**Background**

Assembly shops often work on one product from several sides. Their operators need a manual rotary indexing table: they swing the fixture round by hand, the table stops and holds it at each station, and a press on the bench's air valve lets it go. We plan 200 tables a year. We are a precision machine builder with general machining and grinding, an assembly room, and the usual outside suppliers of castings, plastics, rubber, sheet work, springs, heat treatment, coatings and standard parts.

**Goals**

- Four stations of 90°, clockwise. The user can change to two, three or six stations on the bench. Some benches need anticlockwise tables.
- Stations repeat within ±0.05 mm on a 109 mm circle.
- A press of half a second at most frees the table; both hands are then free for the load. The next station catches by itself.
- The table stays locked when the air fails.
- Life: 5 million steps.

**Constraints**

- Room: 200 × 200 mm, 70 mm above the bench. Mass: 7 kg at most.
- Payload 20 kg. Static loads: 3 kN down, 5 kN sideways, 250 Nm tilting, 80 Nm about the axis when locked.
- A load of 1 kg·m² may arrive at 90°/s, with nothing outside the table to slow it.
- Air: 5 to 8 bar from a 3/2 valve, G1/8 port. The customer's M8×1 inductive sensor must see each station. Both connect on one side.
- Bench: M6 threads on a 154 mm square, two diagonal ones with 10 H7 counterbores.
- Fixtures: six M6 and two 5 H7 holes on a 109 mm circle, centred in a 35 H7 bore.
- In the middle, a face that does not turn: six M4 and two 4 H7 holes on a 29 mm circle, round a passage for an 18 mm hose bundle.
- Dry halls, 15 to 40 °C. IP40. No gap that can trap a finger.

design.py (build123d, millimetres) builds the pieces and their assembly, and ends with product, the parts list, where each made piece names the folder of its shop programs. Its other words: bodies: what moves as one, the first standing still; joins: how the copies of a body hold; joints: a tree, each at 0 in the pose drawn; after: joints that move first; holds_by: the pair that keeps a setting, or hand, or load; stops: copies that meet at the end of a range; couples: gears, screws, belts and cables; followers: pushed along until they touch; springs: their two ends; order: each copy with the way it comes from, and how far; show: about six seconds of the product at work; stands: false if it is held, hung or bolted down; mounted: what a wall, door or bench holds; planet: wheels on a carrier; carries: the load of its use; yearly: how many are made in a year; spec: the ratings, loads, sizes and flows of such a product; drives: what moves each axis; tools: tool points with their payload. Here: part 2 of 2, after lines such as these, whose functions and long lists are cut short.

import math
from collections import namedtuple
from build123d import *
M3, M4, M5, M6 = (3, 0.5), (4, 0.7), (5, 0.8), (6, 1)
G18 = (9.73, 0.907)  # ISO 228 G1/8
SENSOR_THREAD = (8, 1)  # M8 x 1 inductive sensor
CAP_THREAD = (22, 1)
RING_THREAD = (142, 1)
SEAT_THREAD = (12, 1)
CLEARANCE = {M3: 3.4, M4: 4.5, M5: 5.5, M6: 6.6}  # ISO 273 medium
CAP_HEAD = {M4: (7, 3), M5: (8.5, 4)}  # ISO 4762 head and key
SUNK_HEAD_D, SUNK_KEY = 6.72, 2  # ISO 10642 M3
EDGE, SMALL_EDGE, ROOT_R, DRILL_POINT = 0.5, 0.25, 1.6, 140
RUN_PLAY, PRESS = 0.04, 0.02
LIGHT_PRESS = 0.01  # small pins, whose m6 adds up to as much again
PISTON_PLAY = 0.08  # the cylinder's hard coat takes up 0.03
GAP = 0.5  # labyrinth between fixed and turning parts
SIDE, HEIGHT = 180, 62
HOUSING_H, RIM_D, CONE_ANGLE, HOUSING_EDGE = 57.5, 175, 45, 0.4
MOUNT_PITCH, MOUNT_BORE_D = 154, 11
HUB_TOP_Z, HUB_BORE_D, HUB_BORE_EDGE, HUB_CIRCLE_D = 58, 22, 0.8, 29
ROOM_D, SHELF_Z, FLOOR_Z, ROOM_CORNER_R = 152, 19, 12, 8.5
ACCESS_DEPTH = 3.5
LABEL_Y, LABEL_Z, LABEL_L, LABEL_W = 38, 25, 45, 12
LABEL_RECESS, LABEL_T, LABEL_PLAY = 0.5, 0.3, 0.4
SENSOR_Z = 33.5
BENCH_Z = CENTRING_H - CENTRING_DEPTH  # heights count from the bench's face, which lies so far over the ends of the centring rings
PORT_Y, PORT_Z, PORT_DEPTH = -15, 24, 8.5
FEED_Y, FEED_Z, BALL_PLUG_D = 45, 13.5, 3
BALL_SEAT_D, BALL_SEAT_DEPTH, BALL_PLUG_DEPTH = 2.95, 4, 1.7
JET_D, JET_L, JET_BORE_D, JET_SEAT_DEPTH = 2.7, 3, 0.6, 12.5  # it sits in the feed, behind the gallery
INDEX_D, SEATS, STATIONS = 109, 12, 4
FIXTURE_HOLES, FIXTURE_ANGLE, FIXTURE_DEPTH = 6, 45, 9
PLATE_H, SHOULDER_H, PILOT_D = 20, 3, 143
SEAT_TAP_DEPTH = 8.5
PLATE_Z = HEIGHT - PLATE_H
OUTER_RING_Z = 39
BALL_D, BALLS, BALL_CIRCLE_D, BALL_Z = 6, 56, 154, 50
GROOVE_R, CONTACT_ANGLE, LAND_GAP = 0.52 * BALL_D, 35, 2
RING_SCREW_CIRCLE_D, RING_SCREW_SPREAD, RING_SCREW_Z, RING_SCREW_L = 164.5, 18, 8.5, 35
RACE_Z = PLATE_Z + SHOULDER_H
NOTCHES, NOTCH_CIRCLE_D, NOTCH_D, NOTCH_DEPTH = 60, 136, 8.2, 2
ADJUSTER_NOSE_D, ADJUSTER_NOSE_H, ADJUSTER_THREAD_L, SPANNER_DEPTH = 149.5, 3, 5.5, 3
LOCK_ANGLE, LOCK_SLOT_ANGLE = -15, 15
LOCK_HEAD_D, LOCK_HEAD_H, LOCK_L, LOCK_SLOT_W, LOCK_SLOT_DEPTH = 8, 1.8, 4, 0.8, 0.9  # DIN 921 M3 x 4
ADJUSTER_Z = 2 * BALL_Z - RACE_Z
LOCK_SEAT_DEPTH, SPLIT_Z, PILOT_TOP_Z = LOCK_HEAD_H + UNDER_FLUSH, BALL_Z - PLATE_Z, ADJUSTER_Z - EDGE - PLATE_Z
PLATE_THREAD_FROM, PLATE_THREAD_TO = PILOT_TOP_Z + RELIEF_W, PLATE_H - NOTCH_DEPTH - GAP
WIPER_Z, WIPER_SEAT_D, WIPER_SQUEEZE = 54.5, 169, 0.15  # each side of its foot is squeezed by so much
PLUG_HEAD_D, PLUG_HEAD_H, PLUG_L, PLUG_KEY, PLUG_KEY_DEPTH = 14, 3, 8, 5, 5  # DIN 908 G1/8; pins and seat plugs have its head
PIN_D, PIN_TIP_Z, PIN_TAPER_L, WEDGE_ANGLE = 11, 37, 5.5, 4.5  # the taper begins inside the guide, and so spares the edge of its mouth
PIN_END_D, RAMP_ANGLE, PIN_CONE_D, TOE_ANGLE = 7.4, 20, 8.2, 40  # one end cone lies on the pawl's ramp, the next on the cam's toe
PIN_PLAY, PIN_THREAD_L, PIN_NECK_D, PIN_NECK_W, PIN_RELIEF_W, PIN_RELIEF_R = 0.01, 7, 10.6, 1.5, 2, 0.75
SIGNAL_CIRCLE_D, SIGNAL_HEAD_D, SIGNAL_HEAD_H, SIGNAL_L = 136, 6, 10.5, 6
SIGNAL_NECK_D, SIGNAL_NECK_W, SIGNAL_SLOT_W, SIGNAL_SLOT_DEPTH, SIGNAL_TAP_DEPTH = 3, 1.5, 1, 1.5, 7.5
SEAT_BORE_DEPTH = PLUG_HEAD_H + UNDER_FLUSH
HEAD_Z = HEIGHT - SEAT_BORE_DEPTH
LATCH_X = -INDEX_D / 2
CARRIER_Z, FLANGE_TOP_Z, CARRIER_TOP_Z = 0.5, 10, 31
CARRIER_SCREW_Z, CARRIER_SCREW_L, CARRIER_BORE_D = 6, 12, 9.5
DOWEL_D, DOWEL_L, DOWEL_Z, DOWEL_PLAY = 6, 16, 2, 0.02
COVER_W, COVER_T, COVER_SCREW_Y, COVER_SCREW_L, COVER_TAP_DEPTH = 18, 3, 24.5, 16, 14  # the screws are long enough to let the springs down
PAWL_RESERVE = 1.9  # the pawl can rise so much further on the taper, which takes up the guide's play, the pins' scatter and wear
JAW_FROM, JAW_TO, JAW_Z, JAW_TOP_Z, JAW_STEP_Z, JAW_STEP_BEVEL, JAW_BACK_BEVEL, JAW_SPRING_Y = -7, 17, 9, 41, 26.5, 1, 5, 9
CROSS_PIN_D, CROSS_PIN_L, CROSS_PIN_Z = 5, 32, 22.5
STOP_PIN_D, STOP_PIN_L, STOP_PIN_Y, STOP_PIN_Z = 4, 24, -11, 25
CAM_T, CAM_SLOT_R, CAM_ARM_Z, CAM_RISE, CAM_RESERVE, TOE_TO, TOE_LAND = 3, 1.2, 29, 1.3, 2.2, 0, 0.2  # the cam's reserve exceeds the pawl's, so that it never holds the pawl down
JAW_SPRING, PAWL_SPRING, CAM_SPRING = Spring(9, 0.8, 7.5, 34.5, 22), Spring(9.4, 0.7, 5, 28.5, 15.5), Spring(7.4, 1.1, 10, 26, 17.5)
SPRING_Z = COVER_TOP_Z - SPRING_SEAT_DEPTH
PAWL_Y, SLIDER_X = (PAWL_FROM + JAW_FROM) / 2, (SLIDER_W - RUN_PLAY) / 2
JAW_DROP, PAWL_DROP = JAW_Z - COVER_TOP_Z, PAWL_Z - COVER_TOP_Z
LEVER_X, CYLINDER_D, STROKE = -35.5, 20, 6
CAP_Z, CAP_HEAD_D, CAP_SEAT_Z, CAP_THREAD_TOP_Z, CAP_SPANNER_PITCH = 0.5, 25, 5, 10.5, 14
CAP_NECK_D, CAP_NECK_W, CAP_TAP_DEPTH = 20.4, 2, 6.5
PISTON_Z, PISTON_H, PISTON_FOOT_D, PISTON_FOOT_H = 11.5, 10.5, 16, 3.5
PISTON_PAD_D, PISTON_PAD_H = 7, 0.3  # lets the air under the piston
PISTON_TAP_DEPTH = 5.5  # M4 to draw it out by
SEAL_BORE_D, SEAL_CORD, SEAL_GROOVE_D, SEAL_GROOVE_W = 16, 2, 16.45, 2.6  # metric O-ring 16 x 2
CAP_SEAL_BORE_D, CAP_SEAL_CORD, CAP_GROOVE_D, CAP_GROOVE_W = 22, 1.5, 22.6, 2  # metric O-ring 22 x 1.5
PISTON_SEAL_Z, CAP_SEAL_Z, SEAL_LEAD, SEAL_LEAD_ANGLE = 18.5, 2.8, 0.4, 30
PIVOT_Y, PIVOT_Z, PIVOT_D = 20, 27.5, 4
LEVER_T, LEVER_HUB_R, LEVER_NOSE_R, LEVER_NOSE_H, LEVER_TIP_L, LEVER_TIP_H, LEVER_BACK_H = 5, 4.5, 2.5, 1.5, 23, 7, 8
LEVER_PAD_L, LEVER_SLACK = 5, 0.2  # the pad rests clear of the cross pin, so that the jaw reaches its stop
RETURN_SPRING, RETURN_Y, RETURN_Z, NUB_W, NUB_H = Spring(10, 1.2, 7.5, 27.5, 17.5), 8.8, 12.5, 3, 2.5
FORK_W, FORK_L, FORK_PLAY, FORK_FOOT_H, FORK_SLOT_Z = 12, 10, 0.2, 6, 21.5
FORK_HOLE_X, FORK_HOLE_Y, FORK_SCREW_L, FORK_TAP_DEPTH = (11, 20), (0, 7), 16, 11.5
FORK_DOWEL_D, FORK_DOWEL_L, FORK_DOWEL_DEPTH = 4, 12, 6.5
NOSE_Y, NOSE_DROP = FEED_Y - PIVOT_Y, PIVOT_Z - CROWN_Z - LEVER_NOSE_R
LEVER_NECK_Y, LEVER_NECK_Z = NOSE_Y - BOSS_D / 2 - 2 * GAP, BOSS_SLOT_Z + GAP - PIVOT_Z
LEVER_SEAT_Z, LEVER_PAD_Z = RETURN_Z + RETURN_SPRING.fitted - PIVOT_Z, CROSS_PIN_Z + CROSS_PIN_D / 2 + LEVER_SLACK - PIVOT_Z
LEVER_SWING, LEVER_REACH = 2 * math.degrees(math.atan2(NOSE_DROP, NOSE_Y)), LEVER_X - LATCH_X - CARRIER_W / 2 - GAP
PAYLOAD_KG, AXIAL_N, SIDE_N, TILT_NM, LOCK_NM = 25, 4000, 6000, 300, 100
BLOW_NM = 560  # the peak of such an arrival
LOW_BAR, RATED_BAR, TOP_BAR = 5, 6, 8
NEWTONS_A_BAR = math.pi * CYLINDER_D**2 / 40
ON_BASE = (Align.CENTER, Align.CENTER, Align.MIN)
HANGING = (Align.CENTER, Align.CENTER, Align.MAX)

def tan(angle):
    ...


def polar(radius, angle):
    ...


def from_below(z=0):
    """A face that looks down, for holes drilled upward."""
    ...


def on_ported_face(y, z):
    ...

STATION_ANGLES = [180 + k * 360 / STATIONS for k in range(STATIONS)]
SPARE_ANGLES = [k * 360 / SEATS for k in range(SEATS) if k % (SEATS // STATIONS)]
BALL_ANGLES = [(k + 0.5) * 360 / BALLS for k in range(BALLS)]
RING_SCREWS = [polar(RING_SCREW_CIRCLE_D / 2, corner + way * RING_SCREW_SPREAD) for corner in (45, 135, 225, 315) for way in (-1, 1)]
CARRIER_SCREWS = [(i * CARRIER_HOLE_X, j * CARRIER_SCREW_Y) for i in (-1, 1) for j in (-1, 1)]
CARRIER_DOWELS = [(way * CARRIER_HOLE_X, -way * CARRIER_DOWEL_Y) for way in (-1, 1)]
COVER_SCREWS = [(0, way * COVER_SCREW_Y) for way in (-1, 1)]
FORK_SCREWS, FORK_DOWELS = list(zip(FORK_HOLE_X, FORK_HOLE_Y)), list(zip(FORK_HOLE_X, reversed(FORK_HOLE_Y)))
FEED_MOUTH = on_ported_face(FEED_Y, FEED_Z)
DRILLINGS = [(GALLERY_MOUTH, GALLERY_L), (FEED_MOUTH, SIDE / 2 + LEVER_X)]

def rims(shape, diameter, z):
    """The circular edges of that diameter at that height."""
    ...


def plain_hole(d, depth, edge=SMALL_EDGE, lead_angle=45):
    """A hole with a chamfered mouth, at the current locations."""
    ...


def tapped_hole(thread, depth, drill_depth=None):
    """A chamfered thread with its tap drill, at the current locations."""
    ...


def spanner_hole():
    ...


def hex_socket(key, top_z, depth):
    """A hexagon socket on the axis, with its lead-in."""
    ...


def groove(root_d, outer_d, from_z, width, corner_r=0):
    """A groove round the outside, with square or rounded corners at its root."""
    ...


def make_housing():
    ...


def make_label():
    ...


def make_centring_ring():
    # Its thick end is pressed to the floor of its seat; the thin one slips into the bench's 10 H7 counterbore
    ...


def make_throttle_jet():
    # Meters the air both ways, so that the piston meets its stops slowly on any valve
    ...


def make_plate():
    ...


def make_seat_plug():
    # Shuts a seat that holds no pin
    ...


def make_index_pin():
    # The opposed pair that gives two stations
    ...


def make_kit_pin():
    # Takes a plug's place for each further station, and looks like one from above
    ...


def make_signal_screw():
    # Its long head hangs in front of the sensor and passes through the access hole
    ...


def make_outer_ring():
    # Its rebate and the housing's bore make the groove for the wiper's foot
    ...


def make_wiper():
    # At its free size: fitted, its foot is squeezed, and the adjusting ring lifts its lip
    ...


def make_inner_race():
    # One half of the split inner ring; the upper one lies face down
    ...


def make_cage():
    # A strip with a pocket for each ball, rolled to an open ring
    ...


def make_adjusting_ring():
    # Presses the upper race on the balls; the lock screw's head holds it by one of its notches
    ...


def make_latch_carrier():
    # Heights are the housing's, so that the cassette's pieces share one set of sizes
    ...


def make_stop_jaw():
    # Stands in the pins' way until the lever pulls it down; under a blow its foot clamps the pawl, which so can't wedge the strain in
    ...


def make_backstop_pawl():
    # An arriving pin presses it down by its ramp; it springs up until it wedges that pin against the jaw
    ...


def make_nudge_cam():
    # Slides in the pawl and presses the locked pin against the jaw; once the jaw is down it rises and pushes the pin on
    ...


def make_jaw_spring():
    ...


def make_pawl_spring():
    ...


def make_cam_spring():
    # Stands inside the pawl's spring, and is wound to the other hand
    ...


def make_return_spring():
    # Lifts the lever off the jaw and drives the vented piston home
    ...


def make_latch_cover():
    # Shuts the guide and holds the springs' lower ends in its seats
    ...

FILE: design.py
def lever_profile():
    """The lever from the side, about its pivot: the pad, an arch with a nub for the return spring, the hub and the nose."""
    pad_end, nub_y, neck = LEVER_PAD_L - LEVER_TIP_L, RETURN_Y - PIVOT_Y, (LEVER_NECK_Y, LEVER_NECK_Z)
    with BuildSketch() as profile:
        Polygon(
            (-LEVER_TIP_L, LEVER_PAD_Z), (pad_end, LEVER_PAD_Z), (pad_end, LEVER_SEAT_Z), (-LEVER_HUB_R, LEVER_SEAT_Z), (-LEVER_HUB_R, -LEVER_HUB_R / 2),
            (-LEVER_HUB_R / 2, -LEVER_HUB_R), (LEVER_HUB_R / 2, -LEVER_HUB_R), neck, (NOSE_Y, LEVER_NECK_Z), (NOSE_Y + LEVER_NOSE_R, -NOSE_DROP),
            (NOSE_Y + LEVER_NOSE_R, LEVER_NOSE_H), (0, LEVER_BACK_H), (nub_y, LEVER_BACK_H), (-LEVER_TIP_L, LEVER_PAD_Z + LEVER_TIP_H), align=None,
        )
        with Locations((NOSE_Y, -NOSE_DROP)):
            Circle(LEVER_NOSE_R)
        with Locations((nub_y, LEVER_SEAT_Z)):
            Rectangle(NUB_W, 2 * NUB_H)
        for corner in (neck, (NOSE_Y - LEVER_NOSE_R, LEVER_NECK_Z), (NOSE_Y + LEVER_NOSE_R, LEVER_NOSE_H)):
            fillet(profile.vertices().sort_by_distance(corner)[0], ROOT_R)
        fillet([v for v in profile.vertices() if abs(v.Y - LEVER_SEAT_Z) < 1e-4], ROOT_R)
    return profile.sketch


def make_release_lever():
    # The piston lifts its round nose; its pad reaches over to the carrier's side and presses the cross pin down close to the jaw
    with BuildPart() as lever:
        extrude(lever_profile(), -LEVER_REACH)
        split(bisect_by=Plane.YZ.offset(LEVER_PAD_L - LEVER_TIP_L), keep=Keep.BOTTOM)
        extrude(lever_profile(), LEVER_T / 2, both=True)
        with Locations((0, 0, LEVER_T / 2), from_below(-LEVER_T / 2)):
            plain_hole(PIVOT_D + RUN_PLAY, LEVER_T / 2)
    return lever.part


def make_lever_fork():
    # Carries the lever's pivot on the housing's shelf, where two dowels locate it
    (near_x, far_x), back_y, rim = FORK_HOLE_X, FORK_HOLE_Y[1], FORK_L / 2
    with BuildPart() as fork:
        with BuildSketch() as sole:
            Polygon((-FORK_W / 2, -rim), (far_x + rim, -rim), (far_x + rim, back_y + rim), (near_x, back_y + rim), (-FORK_W / 2, rim), align=None)
            fillet(sole.vertices().group_by(Axis.X)[-1], rim)
        extrude(amount=PIVOT_Z + LEVER_HUB_R - SHELF_Z)
        with BuildSketch(Plane.XZ):
            with Locations((FORK_W / 2, FORK_FOOT_H)):
                Rectangle(far_x + rim, PIVOT_Z, align=(Align.MIN, Align.MIN))
            with Locations((0, FORK_SLOT_Z - SHELF_Z)):
                Rectangle(LEVER_T + FORK_PLAY, PIVOT_Z, align=(Align.CENTER, Align.MIN))
        extrude(amount=back_y + FORK_L, both=True, mode=Mode.SUBTRACT)
        with Locations(Plane((-FORK_W / 2, 0, PIVOT_Z - SHELF_Z), z_dir=(-1, 0, 0))):
            plain_hole(PIVOT_D - LIGHT_PRESS, FORK_W)
        with Locations(*FORK_SCREWS):
            Hole(CLEARANCE[M5] / 2)
        with Locations(*FORK_DOWELS), Locations(from_below()):
            plain_hole(FORK_DOWEL_D + DOWEL_PLAY, FORK_FOOT_H)
    return fork.part


def make_piston():
    # Single-acting; the return spring holds it on the cap through the lever
    groove_z = PISTON_SEAL_Z - PISTON_Z - SEAL_GROOVE_W / 2
    with BuildPart() as piston:
        with Locations((0, 0, PISTON_H)):
            Cylinder((CYLINDER_D - PISTON_PLAY) / 2, PISTON_H - PISTON_FOOT_H, align=HANGING)
            chamfer(piston.edges().filter_by(GeomType.CIRCLE), SMALL_EDGE)
            Cylinder(PISTON_FOOT_D / 2, PISTON_H - PISTON_PAD_H, align=HANGING)
            Cylinder(PISTON_PAD_D / 2, PISTON_H, align=HANGING)
        groove(SEAL_GROOVE_D, CYLINDER_D, groove_z, SEAL_GROOVE_W, EDGE)
        fillet(rims(piston, PISTON_FOOT_D, PISTON_FOOT_H), EDGE)
        with Locations(from_below()):
            tapped_hole(M4, PISTON_TAP_DEPTH)
    return piston.part


def make_cylinder_cap():
    # Screwed home on its sealed head with a pin spanner; its nose is the piston's lower stop
    head_d = CAP_HEAD_D - RUN_PLAY
    head_h, thread_top, height = CAP_SEAT_Z - CAP_Z, CAP_THREAD_TOP_Z - CAP_Z, PISTON_Z - CAP_Z
    with BuildPart() as cap:
        Cylinder(head_d / 2, head_h, align=ON_BASE)
        Cylinder(CAP_THREAD[0] / 2, thread_top, align=ON_BASE)
        Cylinder(CAP_NECK_D / 2, height, align=ON_BASE)
        groove(CAP_NECK_D, CAP_HEAD_D, head_h, CAP_NECK_W)
        groove(CAP_GROOVE_D, CAP_HEAD_D, CAP_SEAL_Z - CAP_Z - CAP_GROOVE_W / 2, CAP_GROOVE_W)
        chamfer(rims(cap, head_d, 0) + rims(cap, head_d, head_h) + rims(cap, CAP_NECK_D, height), SMALL_EDGE)
        chamfer(rims(cap, CAP_THREAD[0], thread_top), EDGE)
        with Locations(from_below()), PolarLocations(CAP_SPANNER_PITCH / 2, 2):
            spanner_hole()
    return cap.part


def make_access_plug():
    with BuildPart() as plug:
        Cylinder(PLUG_HEAD_D / 2, PLUG_HEAD_H, align=ON_BASE)
        Cylinder(G18[0] / 2, PLUG_L, align=HANGING)
        chamfer(rims(plug, PLUG_HEAD_D, PLUG_HEAD_H) + rims(plug, G18[0], -PLUG_L), HOUSING_EDGE)
        hex_socket(PLUG_KEY, PLUG_HEAD_H, PLUG_KEY_DEPTH)
    return plug.part


def make_lock_screw():
    with BuildPart() as screw:
        Cylinder(LOCK_HEAD_D / 2, LOCK_HEAD_H, align=ON_BASE)
        Cylinder(M3[0] / 2, LOCK_L, align=HANGING)
        chamfer(rims(screw, LOCK_HEAD_D, LOCK_HEAD_H) + rims(screw, M3[0], -LOCK_L), SMALL_EDGE)
        with Locations((0, 0, LOCK_HEAD_H)):
            Box(LOCK_HEAD_D + 1, LOCK_SLOT_W, LOCK_SLOT_DEPTH, align=HANGING, mode=Mode.SUBTRACT)
    return screw.part


def make_cap_screw(thread, length):
    d, (head_d, key) = thread[0], CAP_HEAD[thread]
    with BuildPart() as screw:
        Cylinder(head_d / 2, d, align=ON_BASE)
        Cylinder(d / 2, length, align=HANGING)
        chamfer(rims(screw, head_d, d) + rims(screw, d, -length), d / 10)
        hex_socket(key, d, 0.55 * d)
    return screw.part


def make_cover_screw():
    with BuildPart() as screw:
        Cone(M3[0] / 2, SUNK_HEAD_D / 2, (SUNK_HEAD_D - M3[0]) / 2, align=HANGING)
        Cylinder(M3[0] / 2, COVER_SCREW_L, align=HANGING)
        chamfer(rims(screw, M3[0], -COVER_SCREW_L), SMALL_EDGE)
        hex_socket(SUNK_KEY, 0, M3[0] / 2)
    return screw.part


def make_dowel(d, length):
    with BuildPart() as dowel:
        Cylinder(d / 2, length, align=ON_BASE)
        chamfer(dowel.edges().filter_by(GeomType.CIRCLE), d / 10)
    return dowel.part


def make_ball(d):
    with BuildPart() as ball:
        Sphere(d / 2)
    return ball.part


def make_o_ring(bore_d, cord):
    # At its free size; in its groove it is stretched and squeezed
    with BuildPart() as ring:
        Torus((bore_d + cord) / 2, cord / 2)
    return ring.part


if __name__ == "__main__":
    bench, upside_down, along_x = Location((0, 0, BENCH_Z)), (180, 0, 0), (0, 90, 0)
    ball, ball_plug, plug = make_ball(BALL_D), make_ball(BALL_PLUG_D), make_seat_plug()
    race, index_pin, kit_pin, signal_screw = make_inner_race(), make_index_pin(), make_kit_pin(), make_signal_screw()
    centring_ring, cover_screw, dowel, fork_dowel = make_centring_ring(), make_cover_screw(), make_dowel(DOWEL_D, DOWEL_L), make_dowel(FORK_DOWEL_D, FORK_DOWEL_L)
    ring_screw, carrier_screw, fork_screw = make_cap_screw(M4, RING_SCREW_L), make_cap_screw(M5, CARRIER_SCREW_L), make_cap_screw(M5, FORK_SCREW_L)
    assembly = Compound(children=[
        bench * make_housing(),  # Housing-1
        bench * on_ported_face(LABEL_Y, LABEL_Z).offset(-LABEL_RECESS).location * make_label(),  # Label-1
        bench * FEED_MOUTH.offset(-JET_SEAT_DEPTH).location * make_throttle_jet(),  # Throttle jet-1
        *[bench * mouth.offset(-BALL_PLUG_DEPTH).location * ball_plug for mouth, _ in DRILLINGS],  # Ball plug
        *[bench * Location((way * MOUNT_PITCH / 2, way * MOUNT_PITCH / 2, -BENCH_Z)) * centring_ring for way in (-1, 1)],  # Centring ring
        bench * Location((SIGNAL_CIRCLE_D / 2, 0, ACCESS_DEPTH), upside_down) * make_access_plug(),  # Access plug-1
        bench * Location((0, 0, OUTER_RING_Z)) * make_outer_ring(),  # Outer ring-1
        *[bench * Location((x, y, RING_SCREW_Z), upside_down) * ring_screw for x, y in RING_SCREWS],  # Ring screw
        bench * Location((0, 0, WIPER_Z)) * make_wiper(),  # Wiper-1
        bench * Location((0, 0, BALL_Z)) * make_cage(),  # Cage-1
        *[bench * Location((*polar(BALL_CIRCLE_D / 2, angle), BALL_Z), angle) * ball for angle in BALL_ANGLES],  # Ball
        bench * Location((0, 0, RACE_Z)) * race,  # Inner race-1
        bench * Location((0, 0, ADJUSTER_Z), upside_down) * race,  # Inner race-2
        bench * Location((0, 0, PLATE_Z)) * make_plate(),  # Plate-1
        bench * Location((0, 0, ADJUSTER_Z)) * make_adjusting_ring(),  # Adjusting ring-1
        bench * Location((*polar(NOTCH_CIRCLE_D / 2, LOCK_ANGLE), HEIGHT - LOCK_SEAT_DEPTH), LOCK_SLOT_ANGLE) * make_lock_screw(),  # Lock screw-1

        *[bench * Location((*polar(INDEX_D / 2, angle), HEAD_Z)) * index_pin for angle in STATION_ANGLES[0::2]],  # Index pin
        *[bench * Location((*polar(INDEX_D / 2, angle), HEAD_Z)) * kit_pin for angle in STATION_ANGLES[1::2]],  # Kit pin
        *[bench * Location((*polar(INDEX_D / 2, angle), HEAD_Z)) * plug for angle in SPARE_ANGLES],  # Seat plug
        *[bench * Location((*polar(SIGNAL_CIRCLE_D / 2, angle), PLATE_Z), upside_down) * signal_screw for angle in STATION_ANGLES],  # Signal screw
        bench * Location((LATCH_X, 0, 0)) * make_latch_carrier(),  # Latch carrier-1
        *[bench * Location((LATCH_X + x, y, CARRIER_SCREW_Z), upside_down) * carrier_screw for x, y in CARRIER_SCREWS],  # Carrier screw
        *[bench * Location((LATCH_X + x, y, DOWEL_Z)) * dowel for x, y in CARRIER_DOWELS],  # Carrier dowel
        bench * Location((LATCH_X, 0, 0)) * make_stop_jaw(),  # Stop jaw-1
        bench * Location((LATCH_X - CROSS_PIN_L / 2, 0, CROSS_PIN_Z), along_x) * make_dowel(CROSS_PIN_D, CROSS_PIN_L),  # Cross pin-1
        bench * Location((LATCH_X, JAW_SPRING_Y, SPRING_Z)) * make_jaw_spring(),  # Jaw spring-1
        bench * Location((LATCH_X, 0, 0)) * make_backstop_pawl(),  # Backstop pawl-1
        bench * Location((LATCH_X - STOP_PIN_L / 2, STOP_PIN_Y, STOP_PIN_Z), along_x) * make_dowel(STOP_PIN_D, STOP_PIN_L),  # Stop pin-1
        bench * Location((LATCH_X, PAWL_Y, SPRING_Z)) * make_pawl_spring(),  # Pawl spring-1
        bench * Location((LATCH_X, 0, 0)) * make_nudge_cam(),  # Nudge cam-1
        bench * Location((LATCH_X, PAWL_Y, SPRING_Z)) * make_cam_spring(),  # Cam spring-1
        bench * Location((LATCH_X, 0, CARRIER_Z)) * make_latch_cover(),  # Latch cover-1
        *[bench * Location((LATCH_X + x, y, CARRIER_Z), upside_down) * cover_screw for x, y in COVER_SCREWS],  # Cover screw
        bench * Location((LEVER_X, PIVOT_Y, SHELF_Z)) * make_lever_fork(),  # Lever fork-1
        *[bench * Location((LEVER_X + x, PIVOT_Y + y, SHELF_Z - FORK_DOWEL_DEPTH)) * fork_dowel for x, y in FORK_DOWELS],  # Fork dowel
        *[bench * Location((LEVER_X + x, PIVOT_Y + y, SHELF_Z + FORK_FOOT_H)) * fork_screw for x, y in FORK_SCREWS],  # Fork screw
        bench * Location((LEVER_X - FORK_W / 2, PIVOT_Y, PIVOT_Z), along_x) * make_dowel(PIVOT_D, FORK_W),  # Pivot pin-1
        bench * Location((LEVER_X, PIVOT_Y, PIVOT_Z)) * Plane.YZ.location * make_release_lever(),  # Release lever-1
        bench * Location((LEVER_X, RETURN_Y, RETURN_Z)) * make_return_spring(),  # Return spring-1
        bench * Location((LEVER_X, FEED_Y, PISTON_Z)) * make_piston(),  # Piston-1
        bench * Location((LEVER_X, FEED_Y, PISTON_SEAL_Z)) * make_o_ring(SEAL_BORE_D, SEAL_CORD),  # Piston seal-1
        bench * Location((LEVER_X, FEED_Y, CAP_Z)) * make_cylinder_cap(),  # Cylinder cap-1
        bench * Location((LEVER_X, FEED_Y, CAP_SEAL_Z)) * make_o_ring(CAP_SEAL_BORE_D, CAP_SEAL_CORD),  # Cap seal-1
    ])


def copies(name, count):
    return [f"{name}-{k + 1}" for k in range(count)]


def made(name, material, finish, *threads):
    return {name: {"folder": name.lower().replace(" ", "_"), "material": material, "finish": finish} | ({"threads": list(threads)} if threads else {})}


def hardened_dowel(d, length, grams):
    return {"bought": f"hardened dowel pin ISO 8734 {d}x{length}", "material": "bearing steel 100Cr6", "finish": "steel", "grams": grams}


def thread(male, size, start, end):
    return {"male": male, "d": size[0], "pitch": size[1], "from": start, "to": end}


def over_bench(x, y, z):
    return [x, y, BENCH_Z + z]


def upright_spring(name, body, sizes, x, y, z):
    return {"copy": name, "from": ["frame", over_bench(x, y, z)], "to": [body, over_bench(x, y, z + sizes.fitted)]}


UP, DOWN = [0, 0, 1], [0, 0, -1]
BRIGHT_ZINC = "#dfe1e4 zinc steel"
PINS = ["Index pin-1", "Kit pin-1", "Index pin-2", "Kit pin-2"]
PIN_THREAD = thread(True, SEAT_THREAD, [0, 0, -PIN_NECK_W], [0, 0, -PIN_THREAD_L])
BALL_BODIES = [f"ball {k + 1}" for k in range(BALLS)]
CAGE_RATIO = (1 - polar(BALL_D, CONTACT_ANGLE)[0] / BALL_CIRCLE_D) / 2
BALL_RATIO = -2 * CAGE_RATIO * (1 - CAGE_RATIO) * BALL_CIRCLE_D / BALL_D
STEP, NUDGE, CLEAR_OF_JAW = 360 / STATIONS, math.degrees((CAM_RISE + PAWL_RESERVE) / tan(TOE_ANGLE) / (INDEX_D / 2)), 22

product = {
    "name": "Hand-turned rotary indexing table with air release",
    "yearly": 200,
    "pieces": {
        **made("Housing", "aluminium 7075-T6", "#8d8781 anodised aluminium",
               thread(False, CAP_THREAD, [LEVER_X, FEED_Y, CAP_SEAT_Z], [LEVER_X, FEED_Y, CAP_SEAT_Z + CAP_TAP_DEPTH]),
               thread(False, G18, [-SIDE / 2, PORT_Y, PORT_Z], [-SIDE / 2 + PORT_DEPTH, PORT_Y, PORT_Z]),
               thread(False, SENSOR_THREAD, [-SIDE / 2, 0, SENSOR_Z], [-ROOM_D / 2, 0, SENSOR_Z])),
        **made("Label", "PET", "white plastic"),
        **made("Centring ring", "steel C45", "blackened steel"),
        **made("Throttle jet", "brass C360", "brass"),
        **made("Wiper", "rubber NBR", "black rubber"),
        **made("Outer ring", "bearing steel 100Cr6", "steel"),
        **made("Inner race", "bearing steel 100Cr6", "steel"),
        **made("Cage", "phosphor bronze", "bronze"),
        **made("Plate", "alloy steel 42CrMo4", BRIGHT_ZINC,
               thread(True, RING_THREAD, [0, 0, PLATE_THREAD_FROM], [0, 0, PLATE_THREAD_TO]),
               *[thread(False, SEAT_THREAD, [*polar(INDEX_D / 2, angle), PLATE_H - SEAT_BORE_DEPTH], [*polar(INDEX_D / 2, angle), PLATE_H - SEAT_BORE_DEPTH - SEAT_TAP_DEPTH]) for angle in STATION_ANGLES + SPARE_ANGLES]),
        **made("Adjusting ring", "steel C45", BRIGHT_ZINC, thread(False, RING_THREAD, [0, 0, 0], [0, 0, ADJUSTER_THREAD_L])),
        **made("Index pin", "alloy steel 34CrNiMo6", "#cfccca steel", PIN_THREAD),
        **made("Kit pin", "alloy steel 34CrNiMo6", BRIGHT_ZINC, PIN_THREAD),
        **made("Seat plug", "free-cutting steel 11SMnPb30", BRIGHT_ZINC, PIN_THREAD),
        **made("Signal screw", "free-cutting steel 11SMnPb30", "zinc steel", thread(True, M4, [0, 0, -SIGNAL_NECK_W], [0, 0, -SIGNAL_L])),
        **made("Latch carrier", "alloy steel 42CrMo4", "blackened steel"),
        **made("Stop jaw", "nitriding steel 31CrMoV9", "steel"),
        **made("Backstop pawl", "nitriding steel 31CrMoV9", "steel"),
        **made("Nudge cam", "nitriding steel 31CrMoV9", "steel"),
        **made("Cam spring", "spring steel", "steel"),
        **made("Jaw spring", "spring steel", "steel"),
        **made("Pawl spring", "spring steel", "steel"),
        **made("Return spring", "spring steel", "steel"),
        **made("Latch cover", "aluminium 5052-H32", "anodised aluminium"),
        **made("Release lever", "alloy steel 42CrMo4", "blackened steel"),
        **made("Lever fork", "aluminium 7075-T6", "aluminium"),
        **made("Piston", "stainless steel 420", "stainless steel"),
        **made("Cylinder cap", "aluminium 6061-T6", "anodised aluminium", thread(True, CAP_THREAD, [0, 0, CAP_SEAT_Z + CAP_NECK_W - CAP_Z], [0, 0, CAP_THREAD_TOP_Z - CAP_Z])),
        "Access plug": {"bought": "screw plug DIN 908 G1/8", "material": "steel", "finish": BRIGHT_ZINC, "grams": 7, "threads": [thread(True, G18, [0, 0, 0], [0, 0, -PLUG_L])]},
        "Lock screw": {"bought": "slotted pan screw with large head DIN 921 M3x4", "material": "steel", "finish": "blackened steel", "grams": 1, "threads": [thread(True, M3, [0, 0, 0], [0, 0, -LOCK_L])]},
        "Ball": {"bought": f"BALL {BALL_D}"},
        "Ball plug": {"bought": f"BALL {BALL_PLUG_D}"},
        "Ring screw": {"bought": f"ISO4762 M4x{RING_SCREW_L}"},
        "Carrier screw": {"bought": f"ISO4762 M5x{CARRIER_SCREW_L}"},
        "Fork screw": {"bought": f"ISO4762 M5x{FORK_SCREW_L}"},
        "Cover screw": {"bought": f"ISO10642 M3x{COVER_SCREW_L}"},
        "Carrier dowel": hardened_dowel(DOWEL_D, DOWEL_L, 3.5),
        "Cross pin": hardened_dowel(CROSS_PIN_D, CROSS_PIN_L, 4.9),
        "Stop pin": hardened_dowel(STOP_PIN_D, STOP_PIN_L, 2.4),
        "Pivot pin": hardened_dowel(PIVOT_D, FORK_W, 1.2),
        "Fork dowel": hardened_dowel(FORK_DOWEL_D, FORK_DOWEL_L, 1.2),
        "Piston seal": {"bought": f"ORING {SEAL_BORE_D}x{SEAL_CORD}", "material": "rubber NBR"},
        "Cap seal": {"bought": f"ORING {CAP_SEAL_BORE_D}x{CAP_SEAL_CORD}", "material": "rubber NBR"},
    },
    "bodies": {
        "frame": ["Housing-1"],
        "table": ["Plate-1", "Adjusting ring-1", "Lock screw-1", *copies("Inner race", 2), *PINS, *copies("Seat plug", SEATS - STATIONS), *copies("Signal screw", STATIONS)],
        "cage": ["Cage-1"],
        **{body: [name] for body, name in zip(BALL_BODIES, copies("Ball", BALLS))},
        "piston": ["Piston-1", "Piston seal-1"],
        "lever": ["Release lever-1"],
        "jaw": ["Stop jaw-1", "Cross pin-1"],
        "pawl": ["Backstop pawl-1", "Stop pin-1"],
        "cam": ["Nudge cam-1"],
    },
    "joins": [
        ["Label-1", "Housing-1", "glue"],
        *[[name, "Housing-1", "press"] for name in copies("Ball plug", len(DRILLINGS)) + copies("Centring ring", 2) + copies("Carrier dowel", 2) + copies("Fork dowel", 2)],
        ["Throttle jet-1", "Housing-1", "press"],
        ["Wiper-1", "Housing-1", "press"],
        ["Wiper-1", "Outer ring-1", "press"],
        ["Outer ring-1", "Housing-1", "press"],
        ["Inner race-1", "Plate-1", "press"],
        ["Cross pin-1", "Stop jaw-1", "press"],
        ["Stop pin-1", "Backstop pawl-1", "press"],
        ["Pivot pin-1", "Lever fork-1", "press"],
    ],
    "joints": [
        {"name": "release", "type": "slide", "on": "frame", "moves": "piston", "at": over_bench(LEVER_X, FEED_Y, PISTON_SEAL_Z), "axis": UP, "range": [0, STROKE]},
        {"name": "lever", "type": "hinge", "on": "frame", "moves": "lever", "at": over_bench(LEVER_X, PIVOT_Y, PIVOT_Z), "axis": [1, 0, 0], "range": [0, LEVER_SWING]},
        {"name": "jaw", "type": "slide", "on": "frame", "moves": "jaw", "at": over_bench(LATCH_X, (JAW_FROM + JAW_TO) / 2, CROSS_PIN_Z), "axis": UP, "range": [-JAW_DROP, 0]},
        # At each of the four stations the jaw holds a pin from ahead and the pawl from behind, so the released plate leaves clockwise only
        {"name": "index", "type": "hinge", "on": "frame", "moves": "table", "at": over_bench(0, 0, BALL_Z), "axis": DOWN, "after": {"release": STROKE}, "holds_by": ["Stop jaw-1", "Index pin-1"]},
        {"name": "cage", "type": "hinge", "on": "frame", "moves": "cage", "at": over_bench(0, 0, BALL_Z), "axis": DOWN},
        # A ball is free in its pocket, and spins about an axis that tilts with the load
        *[{"name": body, "type": "hinge", "on": "cage", "moves": body, "at": over_bench(*polar(BALL_CIRCLE_D / 2, angle), BALL_Z), "axis": DOWN} for body, angle in zip(BALL_BODIES, BALL_ANGLES)],
        {"name": "pawl", "type": "slide", "on": "frame", "moves": "pawl", "at": over_bench(LATCH_X, PAWL_Y, STOP_PIN_Z), "axis": UP, "range": [-PAWL_DROP, PAWL_RESERVE]},
        {"name": "nudge", "type": "slide", "on": "pawl", "moves": "cam", "at": over_bench(LATCH_X, PAWL_Y, STOP_PIN_Z), "axis": UP, "range": [-CAM_RESERVE, CAM_RISE]},
    ],
    "stops": [
        {"joint": "release", "at": 0, "between": ["Piston-1", "Cylinder cap-1"]},
        {"joint": "release", "at": STROKE, "between": ["Piston-1", "Housing-1"]},
        {"joint": "jaw", "at": 0, "between": ["Cross pin-1", "Latch carrier-1"]},
        {"joint": "jaw", "at": -JAW_DROP, "between": ["Stop jaw-1", "Latch cover-1"]},
        {"joint": "pawl", "at": PAWL_RESERVE, "between": ["Stop pin-1", "Latch carrier-1"]},
        {"joint": "pawl", "at": -PAWL_DROP, "between": ["Backstop pawl-1", "Latch cover-1"]},
        *[{"joint": "nudge", "at": end, "between": ["Nudge cam-1", "Stop pin-1"]} for end in (-CAM_RESERVE, CAM_RISE)],
    ],
    "couples": [
        {"follows": "cage", "drive": "index", "ratio": CAGE_RATIO, "between": ["Ball-1", "Outer ring-1"], "friction": True, "planet": True},
        *[{"follows": body, "drive": "index", "ratio": BALL_RATIO, "between": [name, "Inner race-1"], "friction": True, "planet": True} for body, name in zip(BALL_BODIES, copies("Ball", BALLS))],
    ],
    "followers": [
        {"joint": "lever", "between": ["Release lever-1", "Piston-1"], "toward": -1},
        {"joint": "jaw", "between": ["Cross pin-1", "Release lever-1"], "toward": 1},  # once vented, it also rides under a pin that is leaving
        {"joint": "pawl", "between": ["Backstop pawl-1", *PINS], "toward": 1},
        {"joint": "nudge", "between": ["Nudge cam-1", *PINS], "toward": 1},
    ],
    "springs": [
        upright_spring("Jaw spring-1", "jaw", JAW_SPRING, LATCH_X, JAW_SPRING_Y, SPRING_Z),
        upright_spring("Pawl spring-1", "pawl", PAWL_SPRING, LATCH_X, PAWL_Y, SPRING_Z),
        upright_spring("Cam spring-1", "cam", CAM_SPRING, LATCH_X, PAWL_Y, SPRING_Z),
        upright_spring("Return spring-1", "lever", RETURN_SPRING, LEVER_X, RETURN_Y, RETURN_Z),
    ],
    # Supply: air at 5 to 8 bar from the user's 3/2 valve, to the G1/8 port. Nothing electric is aboard; the M8 seat takes the user's sensor.
    "drives": [{"joint": "release", "by": ["Housing-1", "Piston-1"], "rated": round(RATED_BAR * NEWTONS_A_BAR), "peak": round(TOP_BAR * NEWTONS_A_BAR), "speed": 400, "brake": False}],
    "tools": [{"on": "Plate-1", "at": over_bench(0, 0, HEIGHT), "payload_kg": PAYLOAD_KG}],
    "carries": [{"on": ["Plate-1"], "newtons": AXIAL_N}],
    "stands": False,
    "mounted": ["Housing-1"],
    "order": [
        {"put": ["Housing-1"]},
        {"put": ["Throttle jet-1"], "from": list(FEED_MOUTH.z_dir), "travel": 20},
        *[{"put": [name], "from": list(mouth.z_dir), "travel": 10} for name, (mouth, _) in zip(copies("Ball plug", len(DRILLINGS)), DRILLINGS)],
        {"put": copies("Carrier dowel", 2) + copies("Centring ring", 2), "from": DOWN, "travel": 25},
        {"put": copies("Fork dowel", 2), "from": UP, "travel": 50},
        {"group": "piston", "steps": [{"put": ["Piston-1"]}, {"put": ["Piston seal-1"], "from": DOWN, "travel": 15}]},
        {"put": ["@piston"], "from": DOWN, "travel": 35},
        {"group": "cap", "steps": [{"put": ["Cylinder cap-1"]}, {"put": ["Cap seal-1"], "from": DOWN, "travel": 15}]},
        {"put": ["@cap"], "from": DOWN, "travel": 25},
        {"group": "lever", "steps": [
            {"put": ["Lever fork-1"]},
            {"put": ["Release lever-1"], "from": UP, "travel": 20},
            {"put": ["Pivot pin-1"], "from": [-1, 0, 0], "travel": 20},
        ]},
        {"put": ["Return spring-1"], "from": UP, "travel": 50},
        {"put": ["@lever"], "from": UP, "travel": 50},
        {"put": copies("Fork screw", 2), "from": UP, "travel": 55},
        {"group": "table", "steps": [
            {"put": ["Outer ring-1"]},
            {"put": ["Cage-1"], "from": UP, "travel": 25},
            *[{"put": [name], "from": [*polar(-1, angle), 0], "travel": 15} for name, angle in zip(copies("Ball", BALLS), BALL_ANGLES)],
            {"group": "plate", "steps": [{"put": ["Plate-1"]}, {"put": ["Inner race-1"], "from": UP, "travel": 25}]},
            {"put": ["@plate"], "from": DOWN, "travel": 35},
            {"put": ["Inner race-2"], "from": UP, "travel": 25},
            {"put": ["Adjusting ring-1"], "from": UP, "travel": 20},
            {"put": PINS + copies("Seat plug", SEATS - STATIONS), "from": UP, "travel": 35},
            {"put": copies("Signal screw", STATIONS), "from": DOWN, "travel": 20},
        ]},
        {"put": ["@table"], "from": UP, "travel": 45},
        {"put": copies("Ring screw", len(RING_SCREWS)), "from": DOWN, "travel": 55},
        {"put": ["Lock screw-1"], "from": UP, "travel": 15},  # the bearing is set once the housing has cooled on the outer ring
        {"put": ["Wiper-1"], "from": UP, "travel": 15},
        {"group": "latch", "steps": [
            {"put": ["Latch carrier-1"]},
            {"put": ["Stop jaw-1"], "from": UP, "travel": 30},
            {"put": ["Cross pin-1"], "from": [1, 0, 0], "travel": 50},
            {"put": ["Nudge cam-1"], "from": UP, "travel": 40},
            {"put": ["Backstop pawl-1"], "from": UP, "travel": 40},
            {"put": ["Stop pin-1"], "from": [1, 0, 0], "travel": 40},
            {"put": ["Jaw spring-1", "Pawl spring-1"], "from": DOWN, "travel": 30},
            {"put": ["Cam spring-1"], "from": DOWN, "travel": 30},
            {"put": ["Latch cover-1"], "from": DOWN, "travel": 15},
            {"put": copies("Cover screw", 2), "from": DOWN, "travel": 15},
        ]},
        {"put": ["@latch"], "from": DOWN, "travel": 50},
        {"put": copies("Carrier screw", len(CARRIER_SCREWS)) + ["Access plug-1"], "from": DOWN, "travel": 25},
        {"put": ["Label-1"], "from": [-1, 0, 0], "travel": 10},
    ],
    "show": [
        step
        for start in (0, STEP)
        for step in (
            {"move": {"release": STROKE}, "seconds": 0.4},
            {"move": {"index": start + NUDGE}, "seconds": 0.3},
            {"move": {"index": start + CLEAR_OF_JAW}, "seconds": 0.5, "steady": True},
            {"move": {"index": start + STEP / 2, "release": 0}, "seconds": 0.5, "steady": True},
            {"move": {"index": start + STEP}, "seconds": 1.2, "steady": True},
        )
    ],
    "spec": {
        "size": [SIDE, SIDE, HEIGHT + BENCH_Z],
        "grams": 5800,
        "ip": 40,
        "mates": [
            ["Housing-1", "G1/8 port", over_bench(-SIDE / 2, PORT_Y, PORT_Z), [-1, 0, 0]],
            ["Housing-1", "M8x1"],
            ["Housing-1", f"holes {MOUNT_PITCH}"],
            ["Housing-1", f"PCD {HUB_CIRCLE_D}"],
            ["Plate-1", f"PCD {INDEX_D}"],
        ],
        # The least that the release must give at the lowest pressure, to draw the jaw off a wedged pin
        "work": [{"drive": "release", "by": "fluid", "out": "jaw", "travel": JAW_TOP_Z - PIN_TIP_Z + GAP, "newtons": 118, "rated": round(LOW_BAR * NEWTONS_A_BAR)}],
        "loads": [
            {"on": "Plate-1", "newtons": AXIAL_N, "way": DOWN, "at": over_bench(0, 0, HEIGHT)},
            {"on": "Plate-1", "newtons": SIDE_N, "way": [1, 0, 0], "at": over_bench(0, 0, HEIGHT)},
            {"on": "Plate-1", "newtons": round(TILT_NM * 2000 / INDEX_D), "way": DOWN, "at": over_bench(*polar(INDEX_D / 2, FIXTURE_ANGLE), HEIGHT)},  # the tilting moment as one force
            {"joint": "index", "newton_metres": LOCK_NM},
            {"joint": "index", "newton_metres": BLOW_NM},
            {"in": "Cylinder cap-1", "bar": TOP_BAR},
        ],
        # The passage ends under the piston, and the air leaves the way it came
        "flows": [{"of": "air", "bar": RATED_BAR, "in": over_bench(-SIDE / 2 + 2, PORT_Y, PORT_Z), "out": over_bench(LEVER_X - (CYLINDER_D + PISTON_FOOT_D) / 4, FEED_Y, FEED_Z), "bore": JET_BORE_D}],
    },
}
